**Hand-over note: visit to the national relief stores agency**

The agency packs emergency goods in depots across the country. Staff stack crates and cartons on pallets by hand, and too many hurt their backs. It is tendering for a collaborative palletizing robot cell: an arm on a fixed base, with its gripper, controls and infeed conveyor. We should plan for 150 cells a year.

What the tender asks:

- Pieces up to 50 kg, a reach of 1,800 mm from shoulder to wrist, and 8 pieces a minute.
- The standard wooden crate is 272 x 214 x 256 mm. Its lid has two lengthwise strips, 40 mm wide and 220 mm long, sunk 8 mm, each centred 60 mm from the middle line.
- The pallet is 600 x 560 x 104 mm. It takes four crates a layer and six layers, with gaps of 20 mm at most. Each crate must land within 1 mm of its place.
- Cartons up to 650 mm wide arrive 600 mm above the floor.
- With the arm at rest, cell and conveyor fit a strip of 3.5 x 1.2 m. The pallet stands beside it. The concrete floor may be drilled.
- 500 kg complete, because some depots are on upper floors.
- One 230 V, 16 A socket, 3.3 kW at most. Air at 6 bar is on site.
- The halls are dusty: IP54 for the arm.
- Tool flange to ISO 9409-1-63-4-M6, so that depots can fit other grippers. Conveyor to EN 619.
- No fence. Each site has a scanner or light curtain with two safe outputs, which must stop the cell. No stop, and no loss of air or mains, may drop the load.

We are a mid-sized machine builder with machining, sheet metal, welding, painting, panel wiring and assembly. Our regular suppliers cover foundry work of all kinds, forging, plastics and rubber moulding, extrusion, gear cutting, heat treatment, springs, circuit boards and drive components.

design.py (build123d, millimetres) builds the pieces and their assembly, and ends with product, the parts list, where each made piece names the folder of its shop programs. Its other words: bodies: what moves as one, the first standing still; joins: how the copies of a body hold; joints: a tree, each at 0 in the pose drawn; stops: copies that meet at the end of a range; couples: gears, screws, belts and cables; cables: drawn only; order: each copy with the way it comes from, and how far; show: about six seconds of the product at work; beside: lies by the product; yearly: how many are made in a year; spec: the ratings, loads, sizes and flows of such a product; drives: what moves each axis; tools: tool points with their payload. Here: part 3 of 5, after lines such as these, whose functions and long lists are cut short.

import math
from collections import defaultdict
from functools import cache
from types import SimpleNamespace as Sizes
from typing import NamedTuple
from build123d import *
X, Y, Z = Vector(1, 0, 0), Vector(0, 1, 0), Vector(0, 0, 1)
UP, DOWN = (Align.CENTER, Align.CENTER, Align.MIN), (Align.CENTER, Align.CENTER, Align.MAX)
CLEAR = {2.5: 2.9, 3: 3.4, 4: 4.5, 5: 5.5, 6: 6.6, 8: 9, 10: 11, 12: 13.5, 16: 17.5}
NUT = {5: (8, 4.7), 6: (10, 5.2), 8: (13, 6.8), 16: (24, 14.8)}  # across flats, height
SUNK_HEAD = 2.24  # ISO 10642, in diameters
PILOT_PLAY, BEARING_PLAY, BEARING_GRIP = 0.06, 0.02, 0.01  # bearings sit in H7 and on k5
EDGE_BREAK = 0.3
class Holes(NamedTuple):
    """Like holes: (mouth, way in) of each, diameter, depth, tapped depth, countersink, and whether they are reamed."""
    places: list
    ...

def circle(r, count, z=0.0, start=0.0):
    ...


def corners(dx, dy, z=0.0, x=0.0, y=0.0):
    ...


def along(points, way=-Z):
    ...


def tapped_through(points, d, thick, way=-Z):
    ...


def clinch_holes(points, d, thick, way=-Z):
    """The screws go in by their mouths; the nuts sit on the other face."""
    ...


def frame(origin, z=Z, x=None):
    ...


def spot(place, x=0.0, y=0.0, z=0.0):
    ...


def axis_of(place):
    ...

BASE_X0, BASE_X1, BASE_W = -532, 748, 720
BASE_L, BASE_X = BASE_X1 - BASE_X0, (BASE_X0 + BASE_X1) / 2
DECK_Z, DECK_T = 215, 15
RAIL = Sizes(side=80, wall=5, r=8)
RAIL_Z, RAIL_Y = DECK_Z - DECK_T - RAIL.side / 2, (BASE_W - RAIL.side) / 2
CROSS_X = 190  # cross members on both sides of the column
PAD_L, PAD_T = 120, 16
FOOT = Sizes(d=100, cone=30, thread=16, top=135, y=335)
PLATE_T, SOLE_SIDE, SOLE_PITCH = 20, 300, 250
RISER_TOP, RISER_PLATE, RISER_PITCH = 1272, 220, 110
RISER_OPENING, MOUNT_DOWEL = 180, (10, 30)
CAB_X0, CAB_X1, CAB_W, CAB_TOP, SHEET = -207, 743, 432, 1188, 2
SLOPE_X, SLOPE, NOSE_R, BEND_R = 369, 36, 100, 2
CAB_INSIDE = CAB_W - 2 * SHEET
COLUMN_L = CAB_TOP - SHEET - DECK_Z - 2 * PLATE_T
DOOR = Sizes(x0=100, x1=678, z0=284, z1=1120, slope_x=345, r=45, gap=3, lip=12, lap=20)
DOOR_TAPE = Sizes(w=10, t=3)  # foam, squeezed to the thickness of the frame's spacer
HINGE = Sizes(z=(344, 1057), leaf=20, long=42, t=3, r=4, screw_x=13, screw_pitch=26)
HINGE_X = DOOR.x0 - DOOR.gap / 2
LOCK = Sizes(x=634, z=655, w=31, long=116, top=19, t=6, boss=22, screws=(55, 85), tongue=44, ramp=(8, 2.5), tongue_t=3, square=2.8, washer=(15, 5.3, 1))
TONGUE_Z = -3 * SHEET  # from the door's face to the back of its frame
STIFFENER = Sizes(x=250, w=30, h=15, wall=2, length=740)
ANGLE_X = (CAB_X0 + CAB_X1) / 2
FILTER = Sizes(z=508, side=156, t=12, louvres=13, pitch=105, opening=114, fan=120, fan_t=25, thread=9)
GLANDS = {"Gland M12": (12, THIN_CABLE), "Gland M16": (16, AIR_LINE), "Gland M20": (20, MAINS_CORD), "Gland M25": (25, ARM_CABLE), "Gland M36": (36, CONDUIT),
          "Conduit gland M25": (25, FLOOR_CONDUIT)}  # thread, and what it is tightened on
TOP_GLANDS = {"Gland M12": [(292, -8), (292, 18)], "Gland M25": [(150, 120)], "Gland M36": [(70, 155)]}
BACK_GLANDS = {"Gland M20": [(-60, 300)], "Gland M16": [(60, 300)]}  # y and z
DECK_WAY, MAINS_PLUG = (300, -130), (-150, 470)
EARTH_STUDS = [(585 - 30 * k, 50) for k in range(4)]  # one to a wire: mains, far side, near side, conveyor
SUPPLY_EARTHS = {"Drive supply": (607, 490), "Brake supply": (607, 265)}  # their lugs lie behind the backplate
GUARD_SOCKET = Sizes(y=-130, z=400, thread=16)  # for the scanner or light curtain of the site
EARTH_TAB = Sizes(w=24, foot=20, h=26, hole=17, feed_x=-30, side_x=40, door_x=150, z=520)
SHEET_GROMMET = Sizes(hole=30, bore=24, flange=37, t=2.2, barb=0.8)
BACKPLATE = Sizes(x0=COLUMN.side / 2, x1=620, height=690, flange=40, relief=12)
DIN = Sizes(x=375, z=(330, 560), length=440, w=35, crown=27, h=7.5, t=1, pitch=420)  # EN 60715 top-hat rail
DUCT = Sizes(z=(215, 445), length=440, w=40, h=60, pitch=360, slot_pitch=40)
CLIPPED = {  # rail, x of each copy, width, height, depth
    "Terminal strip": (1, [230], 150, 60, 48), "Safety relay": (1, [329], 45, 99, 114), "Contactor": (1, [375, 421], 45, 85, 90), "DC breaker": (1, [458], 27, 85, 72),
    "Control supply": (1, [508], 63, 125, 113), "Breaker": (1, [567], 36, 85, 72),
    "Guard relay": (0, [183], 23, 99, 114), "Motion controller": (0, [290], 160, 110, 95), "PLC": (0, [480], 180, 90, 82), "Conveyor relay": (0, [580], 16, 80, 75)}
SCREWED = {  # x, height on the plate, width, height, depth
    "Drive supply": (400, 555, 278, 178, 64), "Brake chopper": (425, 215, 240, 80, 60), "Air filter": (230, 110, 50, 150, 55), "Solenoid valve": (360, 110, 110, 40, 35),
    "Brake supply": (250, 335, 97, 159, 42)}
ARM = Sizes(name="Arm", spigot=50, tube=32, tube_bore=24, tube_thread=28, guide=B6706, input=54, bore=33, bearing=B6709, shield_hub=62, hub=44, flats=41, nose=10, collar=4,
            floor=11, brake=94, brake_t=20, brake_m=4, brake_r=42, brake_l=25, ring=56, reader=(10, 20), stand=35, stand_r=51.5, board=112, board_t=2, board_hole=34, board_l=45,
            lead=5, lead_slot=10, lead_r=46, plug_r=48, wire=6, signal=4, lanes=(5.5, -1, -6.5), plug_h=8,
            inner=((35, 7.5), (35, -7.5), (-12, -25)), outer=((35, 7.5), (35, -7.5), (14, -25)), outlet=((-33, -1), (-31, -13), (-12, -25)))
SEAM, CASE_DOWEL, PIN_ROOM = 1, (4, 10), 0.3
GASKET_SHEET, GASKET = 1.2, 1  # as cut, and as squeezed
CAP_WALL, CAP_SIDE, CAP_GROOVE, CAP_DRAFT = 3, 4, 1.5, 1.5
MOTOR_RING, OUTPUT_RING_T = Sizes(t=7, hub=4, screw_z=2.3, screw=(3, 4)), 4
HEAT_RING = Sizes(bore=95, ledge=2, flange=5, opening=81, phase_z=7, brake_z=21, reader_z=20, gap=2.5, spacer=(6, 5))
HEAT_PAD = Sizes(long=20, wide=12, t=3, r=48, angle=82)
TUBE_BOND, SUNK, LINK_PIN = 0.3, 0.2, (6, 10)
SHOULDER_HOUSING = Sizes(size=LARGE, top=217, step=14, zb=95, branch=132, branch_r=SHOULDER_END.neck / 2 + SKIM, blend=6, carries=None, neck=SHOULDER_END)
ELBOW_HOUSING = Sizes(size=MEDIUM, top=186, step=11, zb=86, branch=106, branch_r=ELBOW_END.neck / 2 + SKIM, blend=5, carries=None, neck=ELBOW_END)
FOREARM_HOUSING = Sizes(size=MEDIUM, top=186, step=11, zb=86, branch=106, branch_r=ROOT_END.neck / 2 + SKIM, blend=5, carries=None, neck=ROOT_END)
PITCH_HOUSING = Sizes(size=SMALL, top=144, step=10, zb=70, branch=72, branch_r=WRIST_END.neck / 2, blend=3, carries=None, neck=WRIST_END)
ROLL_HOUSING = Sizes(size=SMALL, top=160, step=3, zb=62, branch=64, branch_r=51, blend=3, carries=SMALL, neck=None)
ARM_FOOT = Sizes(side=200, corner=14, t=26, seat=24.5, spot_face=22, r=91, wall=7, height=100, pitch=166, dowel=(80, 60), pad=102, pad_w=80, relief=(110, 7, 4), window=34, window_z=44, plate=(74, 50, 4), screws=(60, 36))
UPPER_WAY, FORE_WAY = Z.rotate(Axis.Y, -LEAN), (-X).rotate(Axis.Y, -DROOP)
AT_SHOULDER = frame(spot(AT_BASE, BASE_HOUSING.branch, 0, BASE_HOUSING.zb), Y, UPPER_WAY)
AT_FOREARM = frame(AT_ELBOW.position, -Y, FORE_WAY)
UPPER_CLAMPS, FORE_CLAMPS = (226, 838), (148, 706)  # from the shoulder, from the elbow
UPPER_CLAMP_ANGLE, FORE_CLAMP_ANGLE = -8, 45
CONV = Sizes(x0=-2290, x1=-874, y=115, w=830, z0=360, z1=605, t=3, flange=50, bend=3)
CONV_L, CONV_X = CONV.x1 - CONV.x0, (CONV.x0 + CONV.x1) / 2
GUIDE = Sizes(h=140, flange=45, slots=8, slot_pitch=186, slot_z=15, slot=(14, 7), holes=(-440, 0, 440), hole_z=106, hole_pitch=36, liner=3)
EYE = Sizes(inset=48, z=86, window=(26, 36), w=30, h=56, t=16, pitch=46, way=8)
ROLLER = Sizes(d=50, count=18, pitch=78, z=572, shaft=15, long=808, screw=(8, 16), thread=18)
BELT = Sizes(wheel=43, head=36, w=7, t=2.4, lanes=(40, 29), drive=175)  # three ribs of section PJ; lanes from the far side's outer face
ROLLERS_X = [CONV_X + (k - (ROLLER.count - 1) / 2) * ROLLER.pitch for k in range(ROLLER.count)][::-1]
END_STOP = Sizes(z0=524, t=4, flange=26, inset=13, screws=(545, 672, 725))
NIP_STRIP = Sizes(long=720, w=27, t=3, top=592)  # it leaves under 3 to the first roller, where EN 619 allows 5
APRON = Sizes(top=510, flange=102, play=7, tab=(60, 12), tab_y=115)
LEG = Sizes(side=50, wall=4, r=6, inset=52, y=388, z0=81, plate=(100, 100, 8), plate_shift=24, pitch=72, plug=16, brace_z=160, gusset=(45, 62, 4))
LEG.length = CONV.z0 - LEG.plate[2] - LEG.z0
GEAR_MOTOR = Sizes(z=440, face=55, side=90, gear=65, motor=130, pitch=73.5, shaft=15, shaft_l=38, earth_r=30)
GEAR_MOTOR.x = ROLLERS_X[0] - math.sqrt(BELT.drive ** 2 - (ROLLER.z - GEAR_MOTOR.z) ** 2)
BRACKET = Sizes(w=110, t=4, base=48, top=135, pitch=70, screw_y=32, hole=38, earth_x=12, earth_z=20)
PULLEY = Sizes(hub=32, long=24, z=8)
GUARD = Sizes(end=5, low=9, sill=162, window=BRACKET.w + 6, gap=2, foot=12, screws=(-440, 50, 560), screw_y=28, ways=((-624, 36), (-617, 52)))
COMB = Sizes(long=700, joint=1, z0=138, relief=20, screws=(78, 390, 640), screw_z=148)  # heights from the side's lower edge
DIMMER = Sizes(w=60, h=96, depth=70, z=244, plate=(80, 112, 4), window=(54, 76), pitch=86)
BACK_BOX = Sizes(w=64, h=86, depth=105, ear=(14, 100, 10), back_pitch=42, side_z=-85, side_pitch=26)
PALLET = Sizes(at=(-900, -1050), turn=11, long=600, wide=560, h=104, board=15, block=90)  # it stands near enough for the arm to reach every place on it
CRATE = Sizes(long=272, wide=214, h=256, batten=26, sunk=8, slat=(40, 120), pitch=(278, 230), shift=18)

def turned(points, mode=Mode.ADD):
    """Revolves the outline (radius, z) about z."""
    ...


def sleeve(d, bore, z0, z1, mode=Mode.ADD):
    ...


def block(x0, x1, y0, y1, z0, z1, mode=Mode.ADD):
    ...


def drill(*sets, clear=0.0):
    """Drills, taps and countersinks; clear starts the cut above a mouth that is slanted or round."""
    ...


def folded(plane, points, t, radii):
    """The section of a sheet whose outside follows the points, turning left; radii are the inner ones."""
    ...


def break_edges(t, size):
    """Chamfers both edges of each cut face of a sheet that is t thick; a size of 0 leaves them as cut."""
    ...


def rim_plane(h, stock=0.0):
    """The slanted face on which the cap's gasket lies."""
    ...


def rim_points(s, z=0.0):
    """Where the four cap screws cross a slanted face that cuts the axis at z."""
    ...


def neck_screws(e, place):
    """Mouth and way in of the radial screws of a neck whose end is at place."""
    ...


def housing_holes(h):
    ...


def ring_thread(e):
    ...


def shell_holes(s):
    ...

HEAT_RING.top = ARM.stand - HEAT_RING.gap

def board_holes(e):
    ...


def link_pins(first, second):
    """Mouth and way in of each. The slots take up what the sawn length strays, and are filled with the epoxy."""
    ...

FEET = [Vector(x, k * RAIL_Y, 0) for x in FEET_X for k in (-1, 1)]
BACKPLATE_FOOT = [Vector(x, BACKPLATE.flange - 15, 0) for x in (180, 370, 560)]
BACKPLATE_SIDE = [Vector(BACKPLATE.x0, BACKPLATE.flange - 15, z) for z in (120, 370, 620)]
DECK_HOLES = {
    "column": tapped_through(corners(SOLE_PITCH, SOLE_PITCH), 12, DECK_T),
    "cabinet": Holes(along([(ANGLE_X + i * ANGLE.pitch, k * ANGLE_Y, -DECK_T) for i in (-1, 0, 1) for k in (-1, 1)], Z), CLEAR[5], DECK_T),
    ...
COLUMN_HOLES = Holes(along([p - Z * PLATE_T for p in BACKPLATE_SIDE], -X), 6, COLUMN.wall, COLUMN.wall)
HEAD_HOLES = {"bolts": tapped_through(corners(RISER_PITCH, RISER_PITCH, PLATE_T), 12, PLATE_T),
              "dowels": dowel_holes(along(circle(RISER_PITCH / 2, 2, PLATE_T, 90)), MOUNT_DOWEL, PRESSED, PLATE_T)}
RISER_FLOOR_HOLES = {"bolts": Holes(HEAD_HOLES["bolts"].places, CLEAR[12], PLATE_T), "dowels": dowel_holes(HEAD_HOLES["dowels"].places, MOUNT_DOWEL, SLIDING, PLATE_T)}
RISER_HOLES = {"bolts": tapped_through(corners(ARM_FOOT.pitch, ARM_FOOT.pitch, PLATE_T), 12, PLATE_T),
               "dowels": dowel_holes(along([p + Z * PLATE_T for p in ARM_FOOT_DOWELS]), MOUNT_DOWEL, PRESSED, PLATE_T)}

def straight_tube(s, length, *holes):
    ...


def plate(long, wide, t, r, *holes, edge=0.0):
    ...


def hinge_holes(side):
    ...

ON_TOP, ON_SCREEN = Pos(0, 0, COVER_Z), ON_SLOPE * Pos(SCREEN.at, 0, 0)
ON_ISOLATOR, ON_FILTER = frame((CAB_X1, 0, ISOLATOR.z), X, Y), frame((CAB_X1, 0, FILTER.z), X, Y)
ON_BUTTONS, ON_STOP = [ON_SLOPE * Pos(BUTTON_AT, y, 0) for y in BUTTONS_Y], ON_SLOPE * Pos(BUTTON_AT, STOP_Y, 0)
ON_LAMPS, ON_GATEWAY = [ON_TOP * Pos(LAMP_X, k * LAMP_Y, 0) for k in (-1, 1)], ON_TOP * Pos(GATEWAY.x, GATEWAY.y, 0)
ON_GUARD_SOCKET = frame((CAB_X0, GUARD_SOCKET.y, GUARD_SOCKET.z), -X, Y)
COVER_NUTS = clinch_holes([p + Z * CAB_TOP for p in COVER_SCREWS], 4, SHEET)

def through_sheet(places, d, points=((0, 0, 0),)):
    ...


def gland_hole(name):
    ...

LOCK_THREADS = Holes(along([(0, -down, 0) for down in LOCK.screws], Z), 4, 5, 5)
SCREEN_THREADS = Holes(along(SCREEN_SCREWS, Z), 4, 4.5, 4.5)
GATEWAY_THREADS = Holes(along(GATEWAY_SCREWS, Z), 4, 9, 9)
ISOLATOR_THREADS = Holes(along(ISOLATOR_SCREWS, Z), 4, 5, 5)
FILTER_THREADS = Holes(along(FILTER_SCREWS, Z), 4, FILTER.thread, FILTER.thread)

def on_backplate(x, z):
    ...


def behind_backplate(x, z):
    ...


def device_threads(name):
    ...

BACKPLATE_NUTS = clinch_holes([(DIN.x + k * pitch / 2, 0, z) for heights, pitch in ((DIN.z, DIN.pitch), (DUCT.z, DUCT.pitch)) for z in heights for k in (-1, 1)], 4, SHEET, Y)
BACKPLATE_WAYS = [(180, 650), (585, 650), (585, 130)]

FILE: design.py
def make_backplate():
    b = BACKPLATE
    foot = folded(Plane.YZ.offset(b.x0 + 5 * b.relief), [(0, b.height), (0, 0), (b.flange, 0)], SHEET, [BEND_R])
    side = folded(Plane.XY.offset(5 * b.relief), [(b.x0, b.flange), (b.x0, 0), (b.x1, 0)], SHEET, [BEND_R])
    with BuildPart() as back:
        extrude(foot, b.x1 - b.x0 - 5 * b.relief, dir=X)
        extrude(side, b.height - 5 * b.relief, dir=Z)
        drill(Holes(along(BACKPLATE_FOOT, Z), CLEAR[6], SHEET), Holes(along(BACKPLATE_SIDE, X), CLEAR[6], SHEET), BACKPLATE_NUTS,
              Holes(along([(x, 0, z) for x, z in (*EARTH_STUDS, *SUPPLY_EARTHS.values())], Y), CLEAR[5], SHEET),
              Holes(along([(x, 0, z) for x, z in BACKPLATE_WAYS], Y), SHEET_GROMMET.hole, SHEET),
              *[Holes([(spot(behind_backplate(*s[:2]), *p) - Z * DECK_Z, -Y) for p, _ in device_threads(name).places], CLEAR[4], SHEET) for name, s in SCREWED.items()])
    return back.part


@cache
def make_earth_lug():
    with BuildPart() as lug:
        sleeve(11, CLEAR[5], 0, 1)
        block(-2.5, 2.5, 4.5, 18, 0, 1)
        block(-2.5, 2.5, 10, 18, 0, 5)
    return lug.part


@cache
def make_earth_tab():
    """Its foot lies on z = 0; its upright's free face is x = 0."""
    t = EARTH_TAB
    section = folded(Plane.XZ, [(0, t.h), (0, 0), (t.foot, 0)], SHEET, [BEND_R])
    with BuildPart() as tab:
        extrude(section, t.w / 2, both=True)
        drill(Holes(along([(0, 0, t.hole)], X), CLEAR[5], SHEET))
    return tab.part


def make_mains_plug():
    with BuildPart() as plug:
        turned([(0, 0), (11, 0), (14, 20), (24, 45), (24, 85), (28, 85), (28, 92), (22, 92), (22, 128), (19.5, 128), (19.5, 95), (0, 95)])
        with Locations((0, 0, 95)):
            with PolarLocations(9.5, 3):
                Cylinder(2.5, 30, align=UP)
    return plug.part


def make_din_rail():
    d = DIN
    with BuildPart() as rail:
        block(-d.length / 2, d.length / 2, -d.crown / 2, d.crown / 2, 0, d.h)
        block(-d.length / 2, d.length / 2, -d.w / 2, d.w / 2, d.h - d.t, d.h)
        block(-d.length / 2, d.length / 2, d.t - d.crown / 2, d.crown / 2 - d.t, d.t, d.h, Mode.SUBTRACT)
        drill(Holes(along([(k * d.pitch / 2, 0, d.t) for k in (-1, 1)]), CLEAR[4], d.t))
    return rail.part


def make_cable_duct():
    d = DUCT
    with BuildPart() as duct:
        Box(d.length, d.w, d.h, align=UP)
        block(-d.length / 2, d.length / 2, 2 - d.w / 2, d.w / 2 - 2, 2, d.h, Mode.SUBTRACT)
        with Locations((0, 0, 12)):
            with GridLocations(d.slot_pitch, 1, 11, 1):
                Box(16, d.w, d.h, align=UP, mode=Mode.SUBTRACT)
        drill(Holes(along([(k * d.pitch / 2, 0, 2) for k in (-1, 1)]), CLEAR[4], 2))
    return duct.part


def clipped_device(name):
    """Its back hooks round the rail's edges."""
    _, _, w, h, depth = CLIPPED[name]
    with BuildPart() as device:
        block(-w / 2, w / 2, -h / 2, h / 2, DIN.h - 4, 0.7 * depth)
        block(-w / 2, w / 2, -0.3 * h, 0.3 * h, 0.7 * depth, depth)
        block(-w / 2, w / 2, -DIN.w / 2, DIN.w / 2, DIN.h - DIN.t, DIN.h, Mode.SUBTRACT)
        block(-w / 2, w / 2, -DIN.crown / 2 - 2, DIN.crown / 2 + 2, 0, DIN.h, Mode.SUBTRACT)
        count = max(int(w / 14), 2)
        with Locations((0, 0, 0.7 * depth)):
            with GridLocations(w / count, 0.8 * h, count, 2):  # terminal screws
                Cylinder(2.5, 4, align=DOWN, mode=Mode.SUBTRACT)
    return device.part


def screwed_device(name):
    _, _, w, h, depth = SCREWED[name]
    with BuildPart() as device:
        Box(w, h, depth, align=UP)
        chamfer(device.edges().group_by(Axis.Z)[-1], 3)
        with Locations((0, 0, depth)):
            with GridLocations(1, 0.15 * h, 1, 5):
                Box(0.6 * w, 0.05 * h, 2, align=DOWN, mode=Mode.SUBTRACT)
        drill(device_threads(name))
    return device.part


# Conveyor. Sides and guides have their outer face at y = 0 and, like the liners, the middle of their length at x = 0.
LEG_INSET_Y = CONV.w / 2 - LEG.y
LEGS_X = [k * (CONV_L / 2 - LEG.inset) for k in (-1, 1)]
LEG_BOLTS = [Vector(x + k * LEG.pitch / 2, LEG_INSET_Y, 0) for x in LEGS_X for k in (-1, 1)]
BRACKET_BOLTS = [Vector(i * (GEAR_MOTOR.x - CONV_X) + k * BRACKET.pitch / 2, BRACKET.screw_y, 0) for i in (-1, 1) for k in (-1, 1)]
STOP_X = CONV_L / 2 - END_STOP.inset
SIDE_NUTS = clinch_holes([(k * STOP_X, 0, END_STOP.screws[0] - CONV.z0) for k in (-1, 1)], 4, CONV.t, Y)
GUIDE_NUTS = clinch_holes([(k * STOP_X, 0, z - CONV.z1) for k in (-1, 1) for z in END_STOP.screws[1:]], 4, SHEET, Y)
EYE_WAYS = [Vector(k * (ROLLER.count / 2 - 1) * ROLLER.pitch, 18, 0) for k in (-1, 1)]  # for the eyes' cables, between two rollers
EYES = [Vector(k * (CONV_L / 2 - EYE.inset), EYE.z, 0) for k in (-1, 1)]
LINER_HOLES = Holes(along([p + Vector(0, k * EYE.pitch / 2, 0) for p in EYES for k in (-1, 1)], Z), CLEAR[3], GUIDE.liner, sink=SUNK_HEAD * 3)
GUARD_SCREWS = Holes(along([(x, GUARD.screw_y, 0) for x in GUARD.screws], Z), CLEAR[4], CONV.t)
GUARD_NUTS = clinch_holes([p + Z * CONV.t for p, _ in GUARD_SCREWS.places], 4, SHEET, Z)
COMB_NUTS = clinch_holes([(k * x, CONV.flange + SHEET, COMB.screw_z) for k in (-1, 1) for x in COMB.screws], 4, SHEET, -Y)
ROLLER_HOLES = Holes(along([(CONV_X - x, 0, ROLLER.z - CONV.z0) for x in ROLLERS_X], Y), CLEAR[ROLLER.screw[0]], CONV.t)
SHAFT_THREADS = Holes([(Z * k * (CONV.w / 2 - CONV.t), Z * -k) for k in (-1, 1)], ROLLER.screw[0], ROLLER.thread, ROLLER.thread)


def channel_section(h, flange, t, r):
    return folded(Plane.YZ, [(flange, h), (0, h), (0, 0), (flange, 0)], t, [r, r])


@cache
def make_conveyor_side(edge=EDGE_BREAK):
    section = channel_section(CONV.z1 - CONV.z0, CONV.flange, CONV.t, CONV.bend)
    with BuildPart() as side:
        extrude(section, CONV_L / 2, both=True)
        break_edges(CONV.t, edge)
        drill(ROLLER_HOLES, Holes(along(LEG_BOLTS, Z), CLEAR[8], CONV.t), Holes(along(BRACKET_BOLTS, Z), CLEAR[6], CONV.t), SIDE_NUTS, GUARD_SCREWS,
              Holes(along([p + Z * (CONV.z1 - CONV.z0) for p in EYE_WAYS]), EYE.way, CONV.t))
    return side.part


@cache
def make_guide(edge=EDGE_BREAK):
    section = channel_section(GUIDE.h, GUIDE.flange, SHEET, BEND_R)
    with BuildPart() as guide:
        extrude(section, CONV_L / 2, both=True)
        with BuildSketch(Plane.XZ):
            with Locations((0, GUIDE.slot_z)):
                with GridLocations(GUIDE.slot_pitch, 1, GUIDE.slots, 1):
                    SlotOverall(*GUIDE.slot)
            with Locations(*[(x, GUIDE.hole_z) for x in GUIDE.holes]):
                Circle(3)
            with Locations(*[(x, GUIDE.hole_z - k * GUIDE.hole_pitch) for x in GUIDE.holes for k in (1, 2)]):
                Circle(CLEAR[3] / 2)
        extrude(amount=-SHEET, mode=Mode.SUBTRACT)
        break_edges(SHEET, edge)
        drill(GUIDE_NUTS, Holes(along(EYE_WAYS, Z), EYE.way, SHEET))
    return guide.part


@cache
def make_guide_liner(edge=EDGE_BREAK):
    with BuildPart() as liner:  # it lies flat, with its y upward and the lane below it
        with BuildSketch():
            Rectangle(CONV_L, GUIDE.h, align=(Align.CENTER, Align.MIN))
            with Locations(*EYES):  # the eyes look through these, and nothing stands out into the lane
                RectangleRounded(*EYE.window, 2, mode=Mode.SUBTRACT)
        extrude(amount=GUIDE.liner)
        break_edges(GUIDE.liner, edge)
        drill(LINER_HOLES)
    return liner.part


def make_belt_guard():
    """It shuts the far side's channel, in which the belts run, up to a sill under the rollers."""
    g, half, y, top, motor = GUARD, CONV_L / 2 - GUARD.end + SHEET, CONV.flange + SHEET, CONV.z1 - CONV.z0, CONV_X - GEAR_MOTOR.x
    window, foot_end, bed = g.window / 2, CONV_L / 2 - APRON.flange - 8, ROLLERS_X[0] - CONV_X + ROLLER.d / 2 + g.gap
    plan = folded(Plane.XY.offset(g.low), [(half, g.end), (half, y), (-half, y), (-half, g.end)], SHEET, [BEND_R, BEND_R])
    foot = folded(Plane.YZ.offset(motor + window), [(g.foot, CONV.t), (y, CONV.t), (y, 2 * g.low)], SHEET, [BEND_R])
    with BuildPart() as guard:
        extrude(plan, top - CONV.t - CONV.bend - 1 - g.low, dir=Z)
        block(g.low - half, half - g.low, y - SHEET, y, g.low, top)
        extrude(foot, foot_end - motor - window, dir=X)
        block(motor - window, motor + window, y - SHEET, y, 0, CONV.t + BRACKET.top + 3, Mode.SUBTRACT)
        block(-bed, bed, y - SHEET, y, g.sill, top, Mode.SUBTRACT)
        drill(Holes(along([(x, y, z) for x, z in g.ways], -Y), EYE.way, SHEET), GUARD_NUTS, COMB_NUTS)
    return guard.part


@cache
def make_guard_comb(edge=EDGE_BREAK):
    """Two close the guard between the rollers. Their slots are open above: a comb comes off downward, and then any one roller, by its two screws."""
    c, top, axis = COMB, CONV.z1 - CONV.z0, ROLLER.z - CONV.z0
    with BuildPart() as comb:  # it lies flat, with its y upward
        with BuildSketch():
            with Locations((c.joint / 2, c.z0)):
                RectangleRounded(c.long, top - c.z0, 2, align=(Align.MIN, Align.MIN))
            with Locations(*[(x - CONV_X, top) for x in ROLLERS_X if x > CONV_X]):
                SlotCenterToCenter(2 * (top - axis), ROLLER.d + 2 * GUARD.gap, rotation=90, mode=Mode.SUBTRACT)
            with Locations((GEAR_MOTOR.x - CONV_X, c.z0)):  # room to sink over the motor's bracket
                RectangleRounded(GUARD.window, 2 * c.relief, 3, mode=Mode.SUBTRACT)
            with Locations(*[(x, c.screw_z) for x in c.screws]):
                Circle(CLEAR[4] / 2, mode=Mode.SUBTRACT)
        extrude(amount=SHEET)
        break_edges(SHEET, edge)
    return comb.part


EYE_THREADS = Holes(along([(0, k * EYE.pitch / 2, 0) for k in (-1, 1)], Z), 3, 9, 9)


def make_photo_eye():
    with BuildPart() as eye:
        Box(EYE.w, EYE.h, EYE.t, align=UP)
        drill(EYE_THREADS, Holes(along([(0, k * 8, 0) for k in (-1, 1)], Z), 12, 1))  # its two lenses
    return eye.part


def make_end_stop(edge=EDGE_BREAK):
    """The sides end at x = 0, where its bends begin; the floor is z = 0."""
    t, y = END_STOP.t, CONV.w / 2 + END_STOP.t
    section = folded(Plane.XY.offset(END_STOP.z0), [(-END_STOP.flange, -y), (2 * t, -y), (2 * t, y), (-END_STOP.flange, y)], t, [t, t])
    with BuildPart() as stop:
        extrude(section, CONV.z1 + GUIDE.h - END_STOP.z0, dir=Z)
        break_edges(t, edge)
        drill(Holes([(Vector(-END_STOP.inset, k * y, z), Y * -k) for k in (-1, 1) for z in END_STOP.screws], CLEAR[4], t))
    return stop.part


def make_nip_strip(edge=EDGE_BREAK):
    return plate(NIP_STRIP.w, NIP_STRIP.long, NIP_STRIP.t, 1, edge=edge)

@cache
def make_apron(edge=EDGE_BREAK):
    """Its outer face is x = 0; its flange lies on the sides' lower flanges."""
    a, high = APRON, APRON.top - CONV.z0 - CONV.t
    section = folded(Plane.XZ, [(-a.flange, 0), (0, 0), (0, high)], SHEET, [BEND_R])
    with BuildPart() as apron:
        extrude(section, CONV.w / 2 - a.play, both=True)
        for k in (-1, 1):
            block(-SHEET, 0, k * a.tab_y - a.tab[0] / 2, k * a.tab_y + a.tab[0] / 2, high, high + a.tab[1])
        break_edges(SHEET, edge)
        drill(Holes(along(corners(LEG.pitch, 2 * LEG.y, SHEET, -LEG.inset)), CLEAR[8], SHEET))
    return apron.part


def make_leg():
    return straight_tube(LEG, LEG.length)


def make_leg_brace():
    return straight_tube(LEG, 2 * LEG.y - LEG.side)


def make_leg_plate():
    return plate(*LEG.plate, 5, Holes(along([(k * LEG.pitch / 2, -LEG.plate_shift, LEG.plate[2]) for k in (-1, 1)]), CLEAR[8], LEG.plate[2]))


LEG_PLUG_HOLES = tapped_through([(0, 0, LEG.plug)], FOOT.thread, LEG.plug)


def make_leg_plug():
    return plate(LEG.side, LEG.side, LEG.plug, LEG.r, LEG_PLUG_HOLES)


def make_leg_gusset():
    w, h, t = LEG.gusset
    with BuildPart() as gusset:
        with BuildSketch():
            Polygon((0, 0), (0, -h), (8, -h), (w, -8), (w, 0), align=None)
        extrude(amount=t)
    return gusset.part


DIMMER_HOLES = Holes(along([(0, k * DIMMER.pitch / 2, DIMMER.plate[2]) for k in (-1, 1)]), CLEAR[4], DIMMER.plate[2])
BACK_BOX_THREADS = Holes(along([(0, k * DIMMER.pitch / 2, 0) for k in (-1, 1)]), 4, 8, 8)
BOX_GLANDS = {"Gland M12": [frame((BACK_BOX.w / 2, k * BACK_BOX.side_pitch, BACK_BOX.side_z), X, Y) for k in (-1, 0, 1)],
              "Gland M16": [frame((0, BACK_BOX.back_pitch / 2, -BACK_BOX.depth), -Z, X)], "Conduit gland M25": [frame((0, -BACK_BOX.back_pitch / 2, -BACK_BOX.depth), -Z, X)]}


def make_controller_plate():
    with BuildPart() as flat:
        Box(*DIMMER.plate, align=UP)
        Box(DIMMER.window[0] + 1, DIMMER.window[1] + 1, DIMMER.plate[2], align=UP, mode=Mode.SUBTRACT)
        drill(DIMMER_HOLES)
    return flat.part


def make_back_box():
    b = BACK_BOX
    with BuildPart() as box:  # it shuts in the speed controller's terminals
        Box(b.w, b.h, b.depth, align=DOWN)
        Box(b.w - 2 * SHEET, b.h - 2 * SHEET, b.depth - SHEET, align=DOWN, mode=Mode.SUBTRACT)
        for k in (-1, 1):
            block(-b.ear[0] / 2, b.ear[0] / 2, *sorted((k * (DIMMER.window[1] + 1) / 2, k * b.ear[1] / 2)), -b.ear[2], 0)
        drill(BACK_BOX_THREADS, *[through_sheet(places, gland_hole(name)) for name, places in BOX_GLANDS.items()])
    return box.part


def make_speed_controller():
    with BuildPart() as box:
        Box(DIMMER.w, DIMMER.h, 6, align=UP)
        Box(*DIMMER.window, DIMMER.depth, align=DOWN)
        with Locations((0, 14, 6)):
            Cone(11, 9, 14, align=UP)  # the knob
        block(-10, 10, -28, -14, 6, 10)  # the switch
        drill(Holes(along([(0, k * DIMMER.pitch / 2, 6) for k in (-1, 1)]), CLEAR[4], 6))
    return box.part


@cache
def make_roller_shaft():
    """It is screwed to both webs, and so ties the frame to its width."""
    with BuildPart() as shaft:
        Cylinder(ROLLER.shaft / 2, CONV.w - 2 * CONV.t)
        for k in (-1, 1):  # collars that keep the bearings
            sleeve(22, 0, *sorted((k * (ROLLER.long / 2 + 0.3), k * (ROLLER.long / 2 + 3))))
        drill(SHAFT_THREADS)
    return shaft.part


@cache
def make_roller():
    r, end, bore = ROLLER.d / 2, ROLLER.long / 2, ROLLER.shaft / 2 + 0.05
    with BuildPart() as tube:  # its head has nine vee grooves
        turned([(bore, -end), (r, -end), (r, end - BELT.head), (BELT.wheel / 2, end - BELT.head), (BELT.wheel / 2, end), (bore, end), (bore, end - 45), (r - 1.5, end - 45), (r - 1.5, 14 - end), (bore, 14 - end)])
    return tube.part


@cache
def make_ribbed_belt(centres):
    with BuildPart() as belt:  # its ribs lie in the wheels' grooves
        with BuildSketch():
            SlotCenterToCenter(centres, BELT.wheel + 2 * BELT.t)
            SlotCenterToCenter(centres, BELT.wheel, mode=Mode.SUBTRACT)
        extrude(amount=BELT.w / 2, both=True)
    return belt.part


def make_motor_bracket():
    """Its upright's face toward the motor is y = 0, its sole z = 0."""
    b, up = BRACKET, GEAR_MOTOR.z - CONV.z0 - CONV.t
    section = folded(Plane.YZ, [(0, b.top), (0, 0), (b.base, 0)], b.t, [b.t])
    with BuildPart() as bracket:
        extrude(section, b.w / 2, both=True)
        drill(Holes(along([(0, 0, up)], Y), b.hole, b.t), Holes(along([(p.X, 0, p.Y) for p in corners(GEAR_MOTOR.pitch, GEAR_MOTOR.pitch, y=up)], Y), CLEAR[6], b.t),
              Holes(along([(k * b.pitch / 2, GEAR_MOTOR.face - b.screw_y, 0) for k in (-1, 1)], Z), CLEAR[6], b.t), Holes(along([(k * b.earth_x, 0, b.earth_z) for k in (-1, 1)], Y), CLEAR[5], b.t))
    return bracket.part


GEAR_MOTOR_THREADS = Holes(along(corners(GEAR_MOTOR.pitch, GEAR_MOTOR.pitch)), 6, 14, 14)
MOTOR_EARTH_THREAD = Holes(along([(GEAR_MOTOR.earth_r, 0, -GEAR_MOTOR.gear - GEAR_MOTOR.motor)], Z), 5, 10, 10)


def make_gear_motor():
    g = GEAR_MOTOR
    with BuildPart() as motor:
        with BuildSketch():
            RectangleRounded(g.side, g.side, 7)
        extrude(amount=-g.gear)
        sleeve(g.side - 2, 0, -g.gear - g.motor, -g.gear)
        sleeve(BRACKET.hole - 1, 0, 0, 3)
        drill(GEAR_MOTOR_THREADS, MOTOR_EARTH_THREAD, Holes(along([(0, 0, 3)]), g.shaft + 0.1, 33))
    return motor.part


def make_gear_motor_shaft():
    g = GEAR_MOTOR
    with BuildPart() as shaft:
        sleeve(g.shaft, 0, -29.9, g.shaft_l)
        block(g.shaft / 2 - 1, g.shaft, -g.shaft, g.shaft, PULLEY.z, g.shaft_l, Mode.SUBTRACT)  # the flat
    return shaft.part


PULLEY_THREAD = tapped_through([(PULLEY.hub / 2, 0, PULLEY.long / 4)], 6, PULLEY.hub / 2 - 5, -X)


def make_drive_pulley():
    with BuildPart() as pulley:  # its rim has four vee grooves
        sleeve(PULLEY.hub, GEAR_MOTOR.shaft + 0.04, 0, PULLEY.long)
        sleeve(BELT.wheel, PULLEY.hub, PULLEY.long / 2, PULLEY.long)
        drill(PULLEY_THREAD)
    return pulley.part


# The load
def make_pallet():
    p = PALLET
    with BuildPart() as pallet:
        with GridLocations((p.long - p.block) / 2, 1, 3, 1):
            Box(p.block, p.wide, p.board, align=UP)
        with GridLocations((p.long - p.block) / 2, (p.wide - p.block) / 2, 3, 3):
            Box(p.block, p.block, p.h - p.board, align=UP)
        with Locations((0, 0, p.h - 2 * p.board)):
            with GridLocations(1, (p.wide - p.block - 80) / 2, 1, 3):
                Box(p.long, p.block, p.board, align=UP)
        with Locations((0, 0, p.h - p.board)):
            with GridLocations((p.long - p.block) / 4, 1, 5, 1):
                Box(p.block, p.wide, p.board, align=UP)
    return pallet.part


@cache
def make_crate():
    c = CRATE
    with BuildPart() as crate:
        Box(c.long, c.wide, c.h, align=UP)
        for out, across, turn in ((c.long, c.wide, 0), (c.wide, c.long, 90)):
            panel = (across - 3 * c.batten) / 2
            with Locations(Pos(0, 0, c.h / 2) * Rot(0, 0, turn)):
                with GridLocations(out, panel + c.batten, 2, 2):
                    Box(2 * c.sunk, panel, c.h - 3 * c.batten, mode=Mode.SUBTRACT)
        with Locations((0, 0, c.h)):
            with GridLocations(1, c.slat[1], 1, 2):  # the lid's boards run lengthwise
                Box(c.long - 2 * c.batten, c.slat[0], 2 * c.sunk, mode=Mode.SUBTRACT)
    return crate.part


# Where each copy sits, what carries it, and the order in which the cell goes together
PLACES, BODIES, JOINS, ORDER = defaultdict(list), defaultdict(list, frame=[]), [], []
JOINTS, COUPLES, DRIVES, STOPS = [], [], [], []


def numbers(v):
    return [round(c, 4) for c in v]


def place(name, places, body="frame"):
    """Enters copies of a piece, and gives their names."""
    places = [places] if isinstance(places, Location) else places
    names = [f"{name}-{len(PLACES[name]) + k + 1}" for k in range(len(places))]
    PLACES[name] += places
    BODIES[body] += names
    return names


def put(steps, names, way=None, travel=80, **how):
    steps.append({"put": names, **({"from": numbers(way), "travel": travel} if way else {}), **how})
    return names


def fit(steps, name, places, way=None, travel=80, body="frame", **how):
    return put(steps, place(name, places, body), way, travel, **how)


def put_group(steps, name, group, way=None, travel=80):
    steps.append({"group": name, "steps": group})
    put(steps, ["@" + name], way, travel)


def screw(steps, name, holes, at=Location(), lift=0.0, body="frame", travel=70):
    """A screw in each hole, its head lift above the mouth."""
    by_way = defaultdict(list)
    for p, way in holes.places:
        seat = at * frame(p - way * lift, -way)
        by_way[tuple(numbers(axis_of(seat)))] += place(name, seat, body)
    for way, names in by_way.items():
        put(steps, names, Vector(way), travel)
    return sum(by_way.values(), [])


def clinch(steps, d, holes, sheet, at, body="frame"):
    """A clinch nut behind each hole."""
    nuts = [at * frame(p + way * holes.depth, way) for p, way in holes.places]
    join("press", sheet, fit(steps, f"Clinch nut M{d}", nuts, axis_of(nuts[0]), 10, body))


def dowel(d, length):
    return f"Dowel {d}x{length}"


def fit_dowels(steps, pin, holes, at, host, body="frame"):
    """One is pressed half way into each hole."""
    seats = [at * frame(p + way * pin[1] / 2, -way) for p, way in holes.places]
    join("press", host, fit(steps, dowel(*pin), seats, axis_of(seats[0]), pin[1], body))


def fit_locators(steps, holes, at, host):
    """A round dowel sets the place, and a diamond pin only the angle."""
    first, second = (p - Z * MOUNT_DOWEL[1] / 2 for p, _ in holes.places)
    for name, p in ((dowel(*MOUNT_DOWEL), first), ("Diamond pin", second)):
        join("press", host, fit(steps, name, at * frame(p, Z, first - second), Z, MOUNT_DOWEL[1]))


def fit_clocking_pin(steps, pin, at, host, body):
    """A diamond pin is pressed half way into the hole whose mouth is at that place; z points into the hole, and x away from the pilot."""
    d, length = pin
    join("press", host, fit(steps, f"Diamond pin {d}x{length}", at * frame(Z * length / 2, -Z, X), -axis_of(at), length, body))


def squeezed(at):
    """Where a gasket lies whose gap begins at that place: it is drawn as cut, into both faces."""
    return at * Pos(0, 0, (GASKET - GASKET_SHEET) / 2)


def cap_screw(d, length):
    return f"Screw M{d}x{length}"


def join(how, first, *others):
    JOINS.extend([a, b, how] for a in first for group in others for b in group)


def hinge(name, on, moves, at, axis, **more):
    JOINTS.append({"name": name, "type": "hinge", "on": on, "moves": moves, "at": numbers(at), "axis": numbers(axis), **more})


def fit_foot(steps, x, y, plate_z, anchor_side):
    foot = []
    name = fit(foot, "Levelling foot", Pos(x, y, 0) * Rot(0, 0, 180 * (anchor_side < 0)))[0]
    fit(foot, "Nut M16", Pos(x, y, plate_z - NUT[16][1]), Z)
    put_group(steps, name.lower(), foot, -Z)


def fit_earth(steps, at, thick, body="frame"):
    """A stud of its own: the lug on the sheet, and a toothed washer that bites into it under the nut."""
    out = axis_of(at)
    fit(steps, "Earth lug", at, out, 30, body)
    fit(steps, cap_screw(5, 16), at * Pos(0, 0, 1), out, 30, body)
    fit(steps, "Toothed washer M5", at * Pos(0, 0, -thick - 1), -out, 30, body)
    fit(steps, "Nut M5", at * Pos(0, 0, -thick - 1) * Rot(180, 0, 0), -out, 30, body)


def on_tab(k, x):
    """The face of an earth tab inside the near (-1) or far (1) side; its y points down."""
    return frame((x, k * (CAB_INSIDE / 2 - EARTH_TAB.hole), EARTH_TAB.z), -X, Y)


def fit_earth_tab(steps, sheet, k, x, body="frame"):
    join("weld", sheet, fit(steps, "Earth tab", frame((x, k * CAB_INSIDE / 2, EARTH_TAB.z), Y * -k, X), Y * -k, 30, body))
    fit_earth(steps, on_tab(k, x), SHEET, body)


def build_base():
    steps, pad_z = [], RAIL_Z - RAIL.side / 2 - PAD_T
    deck = fit(steps, "Deck", Pos(0, 0, DECK_Z))
    cross = fit(steps, "Cross member", [frame((k * CROSS_X, RAIL.side - BASE_W / 2, RAIL_Z), Y, X) for k in (-1, 1)], -Z, 120)
    rails = fit(steps, "Near base rail", Pos(BASE_X, -RAIL_Y, RAIL_Z), -Z, 120) + fit(steps, "Far base rail", Pos(BASE_X, RAIL_Y, RAIL_Z) * Rot(0, 0, 180), -Z, 120)
    ends = fit(steps, "Base end", [Pos(BASE_X + k * (BASE_L - RAIL.side) / 2, 0, RAIL_Z) * Rot(0, 0, 90 * k) for k in (-1, 1)], -Z, 120)
    pads = fit(steps, "Foot pad", [Pos(p + Z * pad_z) * Rot(0, 0, 180 * (p.Y > 0)) for p in FEET], -Z)
    join("weld", deck, cross, rails, ends)  # MAG fillets
    join("weld", rails, cross, ends)
    for k, rail in enumerate(rails):
        join("weld", [rail], pads[k::2])
    for p in FEET:
        fit_foot(steps, p.X, math.copysign(FOOT.y, p.Y), pad_z, p.Y)
    fit_locators(steps, DECK_HOLES["column dowels"], Pos(0, 0, DECK_Z), deck)
    fit(steps, "Conduit gland M25", frame((*DECK_WAY, DECK_Z - DECK_T), -Z, X), -Z, 30)
    put_group(ORDER, "base", steps)
    steps, top = [], Pos(0, 0, DECK_Z + PLATE_T + COLUMN_L)
    tube, head = fit(steps, "Column", Pos(0, 0, DECK_Z + PLATE_T)), fit(steps, "Column head", top, Z)
    join("weld", tube, head, fit(steps, "Column sole", Pos(0, 0, DECK_Z), -Z))
    fit_locators(steps, HEAD_HOLES["dowels"], top, head)
    put_group(ORDER, "column", steps, Z)
    screw(ORDER, cap_screw(12, 35), DECK_HOLES["column"], Pos(0, 0, DECK_Z), PLATE_T)


def build_backplate():
    steps, at = [], Pos(0, 0, DECK_Z)
    sheet = fit(steps, "Backplate", at)
    clinch(steps, 4, BACKPLATE_NUTS, sheet, at)
    join("snap", fit(steps, "Sheet grommet", [on_backplate(*way) for way in BACKPLATE_WAYS], -Y, 20), sheet)
    for name, s in SCREWED.items():
        fit(steps, name, behind_backplate(*s[:2]), Y)
        screw(steps, cap_screw(4, 8), device_threads(name), behind_backplate(*s[:2]), SHEET)
    rails = fit(steps, "DIN rail", [on_backplate(DIN.x, z) for z in DIN.z], -Y)
    fit(steps, "Cable duct", [on_backplate(DIN.x, z) for z in DUCT.z], -Y)
    screw(steps, cap_screw(4, 6), BACKPLATE_NUTS._replace(places=BACKPLATE_NUTS.places[:4]), at, DIN.t)
    screw(steps, cap_screw(4, 6), BACKPLATE_NUTS._replace(places=BACKPLATE_NUTS.places[4:]), at, 2)
    for name, (rail, xs, *_) in CLIPPED.items():
        for x in xs:
            join("clamp", [rails[rail]], fit(steps, name, on_backplate(x, DIN.z[rail]), X, 520))
    for stud in EARTH_STUDS:
        fit_earth(steps, on_backplate(*stud), SHEET)
    for stud in SUPPLY_EARTHS.values():
        fit_earth(steps, behind_backplate(*stud), SHEET)
    put_group(ORDER, "backplate", steps, X, 100)
    screw(ORDER, cap_screw(6, 12), DECK_HOLES["backplate"], at, SHEET, travel=20)
    screw(ORDER, cap_screw(6, 12), COLUMN_HOLES, at * Pos(0, 0, PLATE_T), SHEET, travel=20)


def flat_side(k, depth=0.0, t=SHEET):
    """Where a flat piece of the near (-1) or far (1) side lies, depth under the outside."""
    return frame((0, k * (CAB_W / 2 - depth - t / 2) + t / 2, 0), -Y, X)


def from_outside(holes, k):
    """A flat piece's holes, with their mouths on the face that lies outside."""
    return holes if k < 0 else holes._replace(places=[(p + way * holes.depth, -way) for p, way in holes.places])


def fit_panel_device(steps, name, places, nut):
    for at in places:
        fit(steps, name, at, axis_of(at))
        fit(steps, nut, at * Pos(0, 0, -SHEET) * Rot(180, 0, 0), -axis_of(at), 45)


def fit_glands(steps, name, places):
    fit_panel_device(steps, name, places, f"Gland nut M{GLANDS[name][0]}")


def build_door(steps, k, side, gasket):
    door, name, out = [], "near" if k < 0 else "far", Y * k
    body, lock = name + " door", name + " lock"
    leaf = fit(door, "Door", flat_side(k), body=body)
    join("weld", leaf, fit(door, "Door stiffener", Pos(STIFFENER.x, k * CAB_INSIDE / 2, (DOOR.z0 + DOOR.z1 - STIFFENER.length) / 2) * Rot(0, 0, 90 + 90 * k), -out, body=body))
    clinch(door, 4, from_outside(hinge_holes(1), k), leaf, flat_side(k), body)
    fit_earth_tab(door, leaf, k, EARTH_TAB.door_x, body)
    at = frame((LOCK.x, k * CAB_W / 2, LOCK.z), out, X * -k)
    case, handle = place("Lock case", at, body), place("Lock handle", at, lock)
    put(door, case + handle, out)
    screw(door, cap_screw(4, 6), LOCK_THREADS, at, SHEET, body)
    pins = [frame((HINGE_X, k * (CAB_W / 2 + HINGE.r), z), out, X) for z in HINGE.z]
    for pin in pins:
        put(door, place("Hinge frame leaf", pin) + place("Hinge door leaf", pin, body), out)
    hinge_screws = [Holes(along([(s * HINGE.screw_x, i * HINGE.screw_pitch / 2, HINGE.t - HINGE.r) for i in (-1, 1)]), 4, 0) for s in (1, -1)]
    for pin in pins:
        screw(door, "Countersunk screw M4x8", hinge_screws[0], pin, body=body)
    put_group(steps, body, door, out)
    for pin in pins:
        screw(steps, "Countersunk screw M4x8", hinge_screws[1], pin)
    from_below = [[0, -60 * k, 0], [0, 0, -LOCK.z]]
    fit(steps, "Lock tongue", at * Pos(0, 0, TONGUE_Z) * Rot(0, 0, 90 + 90 * k), body=lock, path=from_below)
    behind_tongue = at * Pos(0, 0, TONGUE_Z - LOCK.tongue_t) * Rot(180, 0, 0)
    fit(steps, "Large washer M5", behind_tongue, body=lock, path=from_below)
    fit(steps, cap_screw(5, 10), behind_tongue * Pos(0, 0, LOCK.washer[2]), body=lock, path=from_below)  # with threadlocker
    hinge(lock, body, lock, at.position, out, holds_by=case + handle)  # the lock stops itself after a quarter turn
    hinge(body, "frame", body, pins[0].position, Z * k, range=[0, 181.4], after={lock: 90})
    STOPS.extend([{"joint": body, "at": 0, "between": leaf + gasket}, {"joint": body, "at": 181.4, "between": leaf + side}])


def build_cabinet():
    steps, sides = [], {}
    shell = fit(steps, "Console", Location()) + fit(steps, "Back panel", frame((CAB_X0, 0, 0), X, Y), -X)
    join("weld", shell[:1], shell[1:])  # TIG, ground flush
    for k in (-1, 1):
        side = []
        panel, spacer = fit(side, "Side panel", flat_side(k)), fit(side, "Frame spacer", flat_side(k, SHEET), Y * -k)
        rebate = fit(side, "Door frame", flat_side(k, 2 * SHEET), Y * -k)
        join("weld", spacer, panel, rebate)
        join("weld", panel, fit(side, "Cabinet angle", Pos(ANGLE_X, k * CAB_INSIDE / 2, DECK_Z) * Rot(0, 0, 90 + 90 * k), Y * -k), shell)
        clinch(side, 4, from_outside(hinge_holes(-1), k), panel, flat_side(k))
        for x in (EARTH_TAB.side_x, EARTH_TAB.feed_x):
            fit_earth_tab(side, panel, k, x)
        put_group(steps, panel[0].lower(), side, Y * k)
        gasket = fit(steps, "Door gasket", flat_side(k, 2 * SHEET - DOOR_TAPE.t, DOOR_TAPE.t), Y * k)
        join("glue", rebate, gasket)
        sides[k] = panel, gasket
    clinch(steps, 4, COVER_NUTS, shell[:1], Location())
    fit(steps, "Top cover", Location(), Z)
    screw(steps, "Button screw M4x8", COVER_NUTS, lift=SHEET)
    screen = put(steps, place("Touch screen", ON_SCREEN) + place("Screen glass", ON_SCREEN), axis_of(ON_SCREEN))
    join("glue", screen[:1], screen[1:])
    screw(steps, cap_screw(4, 6), SCREEN_THREADS, ON_SCREEN, SHEET)
    fit_panel_device(steps, "Release button", ON_BUTTONS[:1], "Panel nut")
    fit_panel_device(steps, "Push button", ON_BUTTONS[1:], "Panel nut")
    fit_panel_device(steps, "Stop button", [ON_STOP], "Panel nut")
    fit_panel_device(steps, "Dome lamp", ON_LAMPS, "Panel nut")
    for name, points in TOP_GLANDS.items():
        fit_glands(steps, name, [ON_TOP * Pos(*p) for p in points])
    for name, points in BACK_GLANDS.items():
        fit_glands(steps, name, [frame((CAB_X0, *p), -X, Y) for p in points])
    fit_panel_device(steps, "Guard socket", [ON_GUARD_SOCKET], f"Gland nut M{GUARD_SOCKET.thread}")
    fit(steps, "Gateway", ON_GATEWAY, Z)
    screw(steps, cap_screw(4, 10), GATEWAY_THREADS, ON_GATEWAY, SHEET)
    put(steps, place("Isolator", ON_ISOLATOR) + place("Isolator handle", ON_ISOLATOR), X)
    screw(steps, cap_screw(4, 6), ISOLATOR_THREADS, ON_ISOLATOR, SHEET)
    fit(steps, "Filter grille", ON_FILTER, X)
    fit(steps, "Fan", ON_FILTER * Pos(0, 0, -SHEET) * Rot(180, 0, 0), -X)
    screw(steps, cap_screw(4, 35), FILTER_THREADS, ON_FILTER, SHEET + FILTER.fan_t)
    for k, (panel, gasket) in sides.items():
        build_door(steps, k, panel, gasket)
    put_group(ORDER, "cabinet", steps, Z, 1000)
    screw(ORDER, cap_screw(5, 20), DECK_HOLES["cabinet"], Pos(0, 0, DECK_Z))
    steps, floor, top = [], Pos(0, 0, CAB_TOP - SHEET), Pos(0, 0, RISER_TOP - PLATE_T)
    tube, seat = fit(steps, "Riser tube", floor * Pos(0, 0, PLATE_T)), fit(steps, "Riser plate", top, Z)
    join("weld", tube, seat, fit(steps, "Riser floor", floor, -Z))
    fit_locators(steps, RISER_HOLES["dowels"], top, seat)
    put_group(ORDER, "riser", steps, Z)
    screw(ORDER, cap_screw(12, 40), RISER_FLOOR_HOLES["bolts"], floor, travel=110)


def fit_gearing(name, housing_name, h, at, face, link, output):
    """The housing with its reducer, as a group; face is where the reducer's output stands."""
    s, back, steps, holes = h.size, axis_of(at), [], housing_holes(h)
    shell = fit(steps, housing_name, at, body=link)
    fit_clocking_pin(steps, CASE_DOWEL, at * Pos(s.case_r, 0, s.seat), shell, link)
    case, carrier = place(f"{s.name} reducer case", at, link), place(f"{s.name} reducer output", face, output)
    shaft = place(f"{s.name} reducer input", face, name + " rotor")
    put(steps, case + carrier + shaft, -back, 100)
    screw(steps, cap_screw(s.case_m, s.case_l), holes["case"], at, s.seat - s.flange_z, link)
    fit_clocking_pin(steps, s.dowel, face * Rot(0, 0, 180 / s.out_n) * Pos(s.out_r, 0, 0), carrier, output)
    join("glue", shell, fit(steps, f"{s.name} seam ring", at * Pos(0, 0, 0.2), -back, 20, link))
    return steps, face, carrier, shaft


def fit_bearing(steps, b, at, way, inner_body, outer_body):
    inner, outer = place(f"Bearing {b.number} inner ring", at, inner_body), place(f"Bearing {b.number} outer ring", at, outer_body)
    put(steps, inner + outer, way, 100)
    return inner, outer


def build_motor(name, s, at, face, link):
    """Motor, bearings, seal, brake and encoder ring make a cartridge, which is built and run on the bench, and comes off by the screws of its flange."""
    e, back, rotor, motor, spinning, front = s.end, axis_of(at), name + " rotor", [], [], []
    shell = fit(motor, f"{s.name} motor shell", at, body=link)
    rear_inner, rear_outer = fit_bearing(motor, e.bearing, at * Pos(0, 0, s.floor_z), -back, rotor, link)
    windings = fit(motor, f"{s.name} stator", at, -back, 100, link)
    join("glue", shell, windings, rear_outer)  # retaining compound
    spindle, magnets = fit(spinning, f"{s.name} rotor shaft", face, body=rotor), fit(spinning, f"{s.name} magnet ring", face, back, 100, rotor)
    join("glue", spindle, magnets)
    put_group(motor, rotor, spinning, -back, 120)
    shield = fit(front, f"{s.name} motor shield", at, body=link)
    front_inner, front_outer = fit_bearing(front, e.bearing, at * Pos(0, 0, s.bearing_z), back, rotor, link)
    join("glue", shield, front_outer)
    put_group(motor, name + " shield", front, -back, 50)
    join("press", shield, shell, fit(motor, f"{e.name} shaft seal", at * Pos(0, 0, s.seal_z), -back, 30, link))
    join("press", spindle, front_inner, rear_inner)
    put(motor, place(f"{s.brake} brake", at * Pos(0, 0, s.back_z), link) + place(f"{s.brake} brake disc", face * Pos(0, 0, s.back_z), rotor), back, 50)
    screw(motor, cap_screw(e.brake_m, e.brake_l), shell_holes(s)["brake"], at, e.brake_t, link)
    ring = at * Pos(0, 0, s.motor_ring_z)
    fit(motor, f"{e.name} motor encoder ring", ring, back, 30, rotor)
    screw(motor, "Set screw M3x4", ring_thread(e), ring, (e.flats - PILOT_PLAY - e.ring + 1) / 2 + MOTOR_RING.screw[1], rotor, 20)
    return motor, windings + magnets


def fit_board(name, s, at, link, travel):
    """In the arm it lies on the heat ring, in the wrist on three pillars."""
    e, back, steps, rear, board = s.end, axis_of(at), [], at * Pos(0, 0, s.back_z), at * Pos(0, 0, s.board_z)
    if e is ARM:
        sink, r = [], HEAT_RING
        ring = fit(sink, "Heat ring", rear, body=link)
        join("press", ring, fit(sink, "Board spacer", [board * Pos(p) for p in circle(e.stand_r, 3, -r.spacer[1])], back, 20, link))
        join("glue", ring, fit(sink, "Heat pad", [rear * Rot(0, 0, HEAT_PAD.angle + 120 * k) * Pos(HEAT_PAD.r, 0, r.top) for k in range(3)], back, 20, link))
        put_group(ORDER, name + " heat ring", sink, back, travel)
    else:
        screw(ORDER, "Wrist pillar", shell_holes(s)["board"], at, body=link, travel=travel)
    fit(steps, f"{e.name} drive board", board, body=link)
    fit(steps, f"{e.name} encoder reader", board, -back, 30, link)
    screw(steps, cap_screw(2.5, 6), board_holes(e)["reader"], board, body=link)
    put_group(ORDER, name + " board", steps, back, travel)
    screw(ORDER, cap_screw(3, e.board_l), board_holes(e)["stand"], board, body=link, travel=travel)


def fit_cap(name, h, at, link):
    s, back = h.size, axis_of(at)
    fit(ORDER, f"{s.name} gasket", squeezed(at * rim_plane(h).location), back, 100, link)
    seat = at * Pos(0, 0, h.top - s.cap)
    if name == "Roll cap":
        steps = []
        fit(steps, name, seat, body=link)
        top = seat * Pos(0, 0, s.cap)
        regulator = put(steps, place("Air regulator", top, link) + place("Regulator knob", top, link), back)
        join("press", regulator[:1], regulator[1:])  # as it is sold
        fit(steps, "Regulator nut", top * Pos(0, 0, -CAP_WALL) * Rot(180, 0, 0), -back, 40, link)
        put_group(ORDER, "roll cap", steps, back, 100)
    else:
        fit(ORDER, name, seat, back, 100, link)
    screw(ORDER, cap_screw(s.cap_m, s.cap_l), Holes(along(rim_points(s, s.cap_seat)), s.cap_m, 0), seat, body=link, travel=90)


def fit_drive(name, cap_name, h, at, link, output, gearing, axis, travel, speed):
    """Through the open end: the output's bolts, the motor cartridge, the output tube and the board; then the cap. Nothing is bonded on the arm."""
    s, e, back, rotor, out = h.size, h.size.end, axis_of(at), name + " rotor", h.top + 20
    _, face, carrier, shaft = gearing
    screw(ORDER, cap_screw(s.out_m, s.out_l), Holes(along(circle(s.out_r, s.out_n, s.out_seat)), s.out_m, 0), face, body=output, travel=out)
    cartridge, motor = build_motor(name, s, at, face, link)
    put_group(ORDER, name + " motor", cartridge, back, out)
    screw(ORDER, cap_screw(s.shell_m, s.shell_l), shell_holes(s)["flange"], at, body=link, travel=out)
    steps = []
    tube = fit(steps, f"{s.name} output tube", at, body=output)
    inner, _ = fit_bearing(steps, e.guide, at * Pos(0, 0, s.guide_z), back, output, rotor)
    join("press", tube, inner)
    join("glue", tube, fit(steps, f"{e.name} output encoder ring", at * Pos(0, 0, s.output_ring_z), back, 30, output))
    put_group(ORDER, name + " output tube", steps, back, out)
    fit_board(name, s, at, link, out)
    join("press", tube, fit(ORDER, f"{e.name} tube bush", at * Pos(0, 0, s.tube_z), back, out, output))
    fit_cap(cap_name, h, at, link)
    parent, child = (link, output) if h in (ELBOW_HOUSING, PITCH_HOUSING, ROLL_HOUSING) else (output, link)
    hinge(name, parent, child, at.position, axis, range=travel)
    hinge(rotor, link, rotor, at.position, axis)
    COUPLES.append({"follows": rotor, "drive": name, "ratio": -s.ratio if parent == link else s.ratio, "between": shaft + carrier, "unit": True})
    DRIVES.append({"joint": name, "by": motor, "rated": s.rated, "peak": s.peak, "speed": speed, "brake": True})


def fit_tube(name, first, first_at, second, second_at, link, clamps):
    """A link's tube, bonded and pinned on its two ends, goes into the neck of the housing before it."""
    steps, way, at = [], axis_of(first_at), first_at * Pos(0, 0, first.flare)
    tube = fit(steps, name + " tube", at, body=link)
    ends = fit(steps, first.name + " tube end", first_at, -way, body=link) + fit(steps, second.name + " tube end", second_at, way, body=link)
    join("glue", tube, ends)  # structural epoxy
    for k, (p, inward) in enumerate(link_pins(first, second)):
        seat = at * frame(p + inward * (LINK_PIN[1] + SUNK), -inward)
        join("press", fit(steps, dowel(*LINK_PIN), seat, axis_of(seat), 20, link), [ends[k // 2]])
    for clamp in clamps:
        band = fit(steps, name + " clamp band", clamp, body=link, in_place="opened")
        join("clamp", band, tube, fit(steps, name + " conduit holder", clamp, Plane(clamp).x_dir, 40, link))
    put_group(ORDER, name.lower() + " tube", steps, way)
    screw_neck(first, first_at, link)


def screw_neck(e, at, link):
    screw(ORDER, f"Neck screw M{e.m}x{e.l}", Holes(neck_screws(e, Location()), e.m, 0), at, -2 * SUNK, link, 25)


def clamp_places(at, stations, angle):
    return [at * Pos(0, 0, s) * Rot(0, 0, angle) for s in stations]

ON_UPPER_ARM = clamp_places(frame(spot(AT_SHOULDER, z=SHOULDER_HOUSING.zb), UPPER_WAY, Y.cross(UPPER_WAY)), UPPER_CLAMPS, UPPER_CLAMP_ANGLE)
ON_FOREARM = clamp_places(frame(spot(AT_FOREARM, z=FOREARM_HOUSING.zb), FORE_WAY, -Y), FORE_CLAMPS, FORE_CLAMP_ANGLE)
ON_FOOT = frame((ARM_FOOT.pad, 0, RISER_TOP + ARM_FOOT.window_z), X, Y)
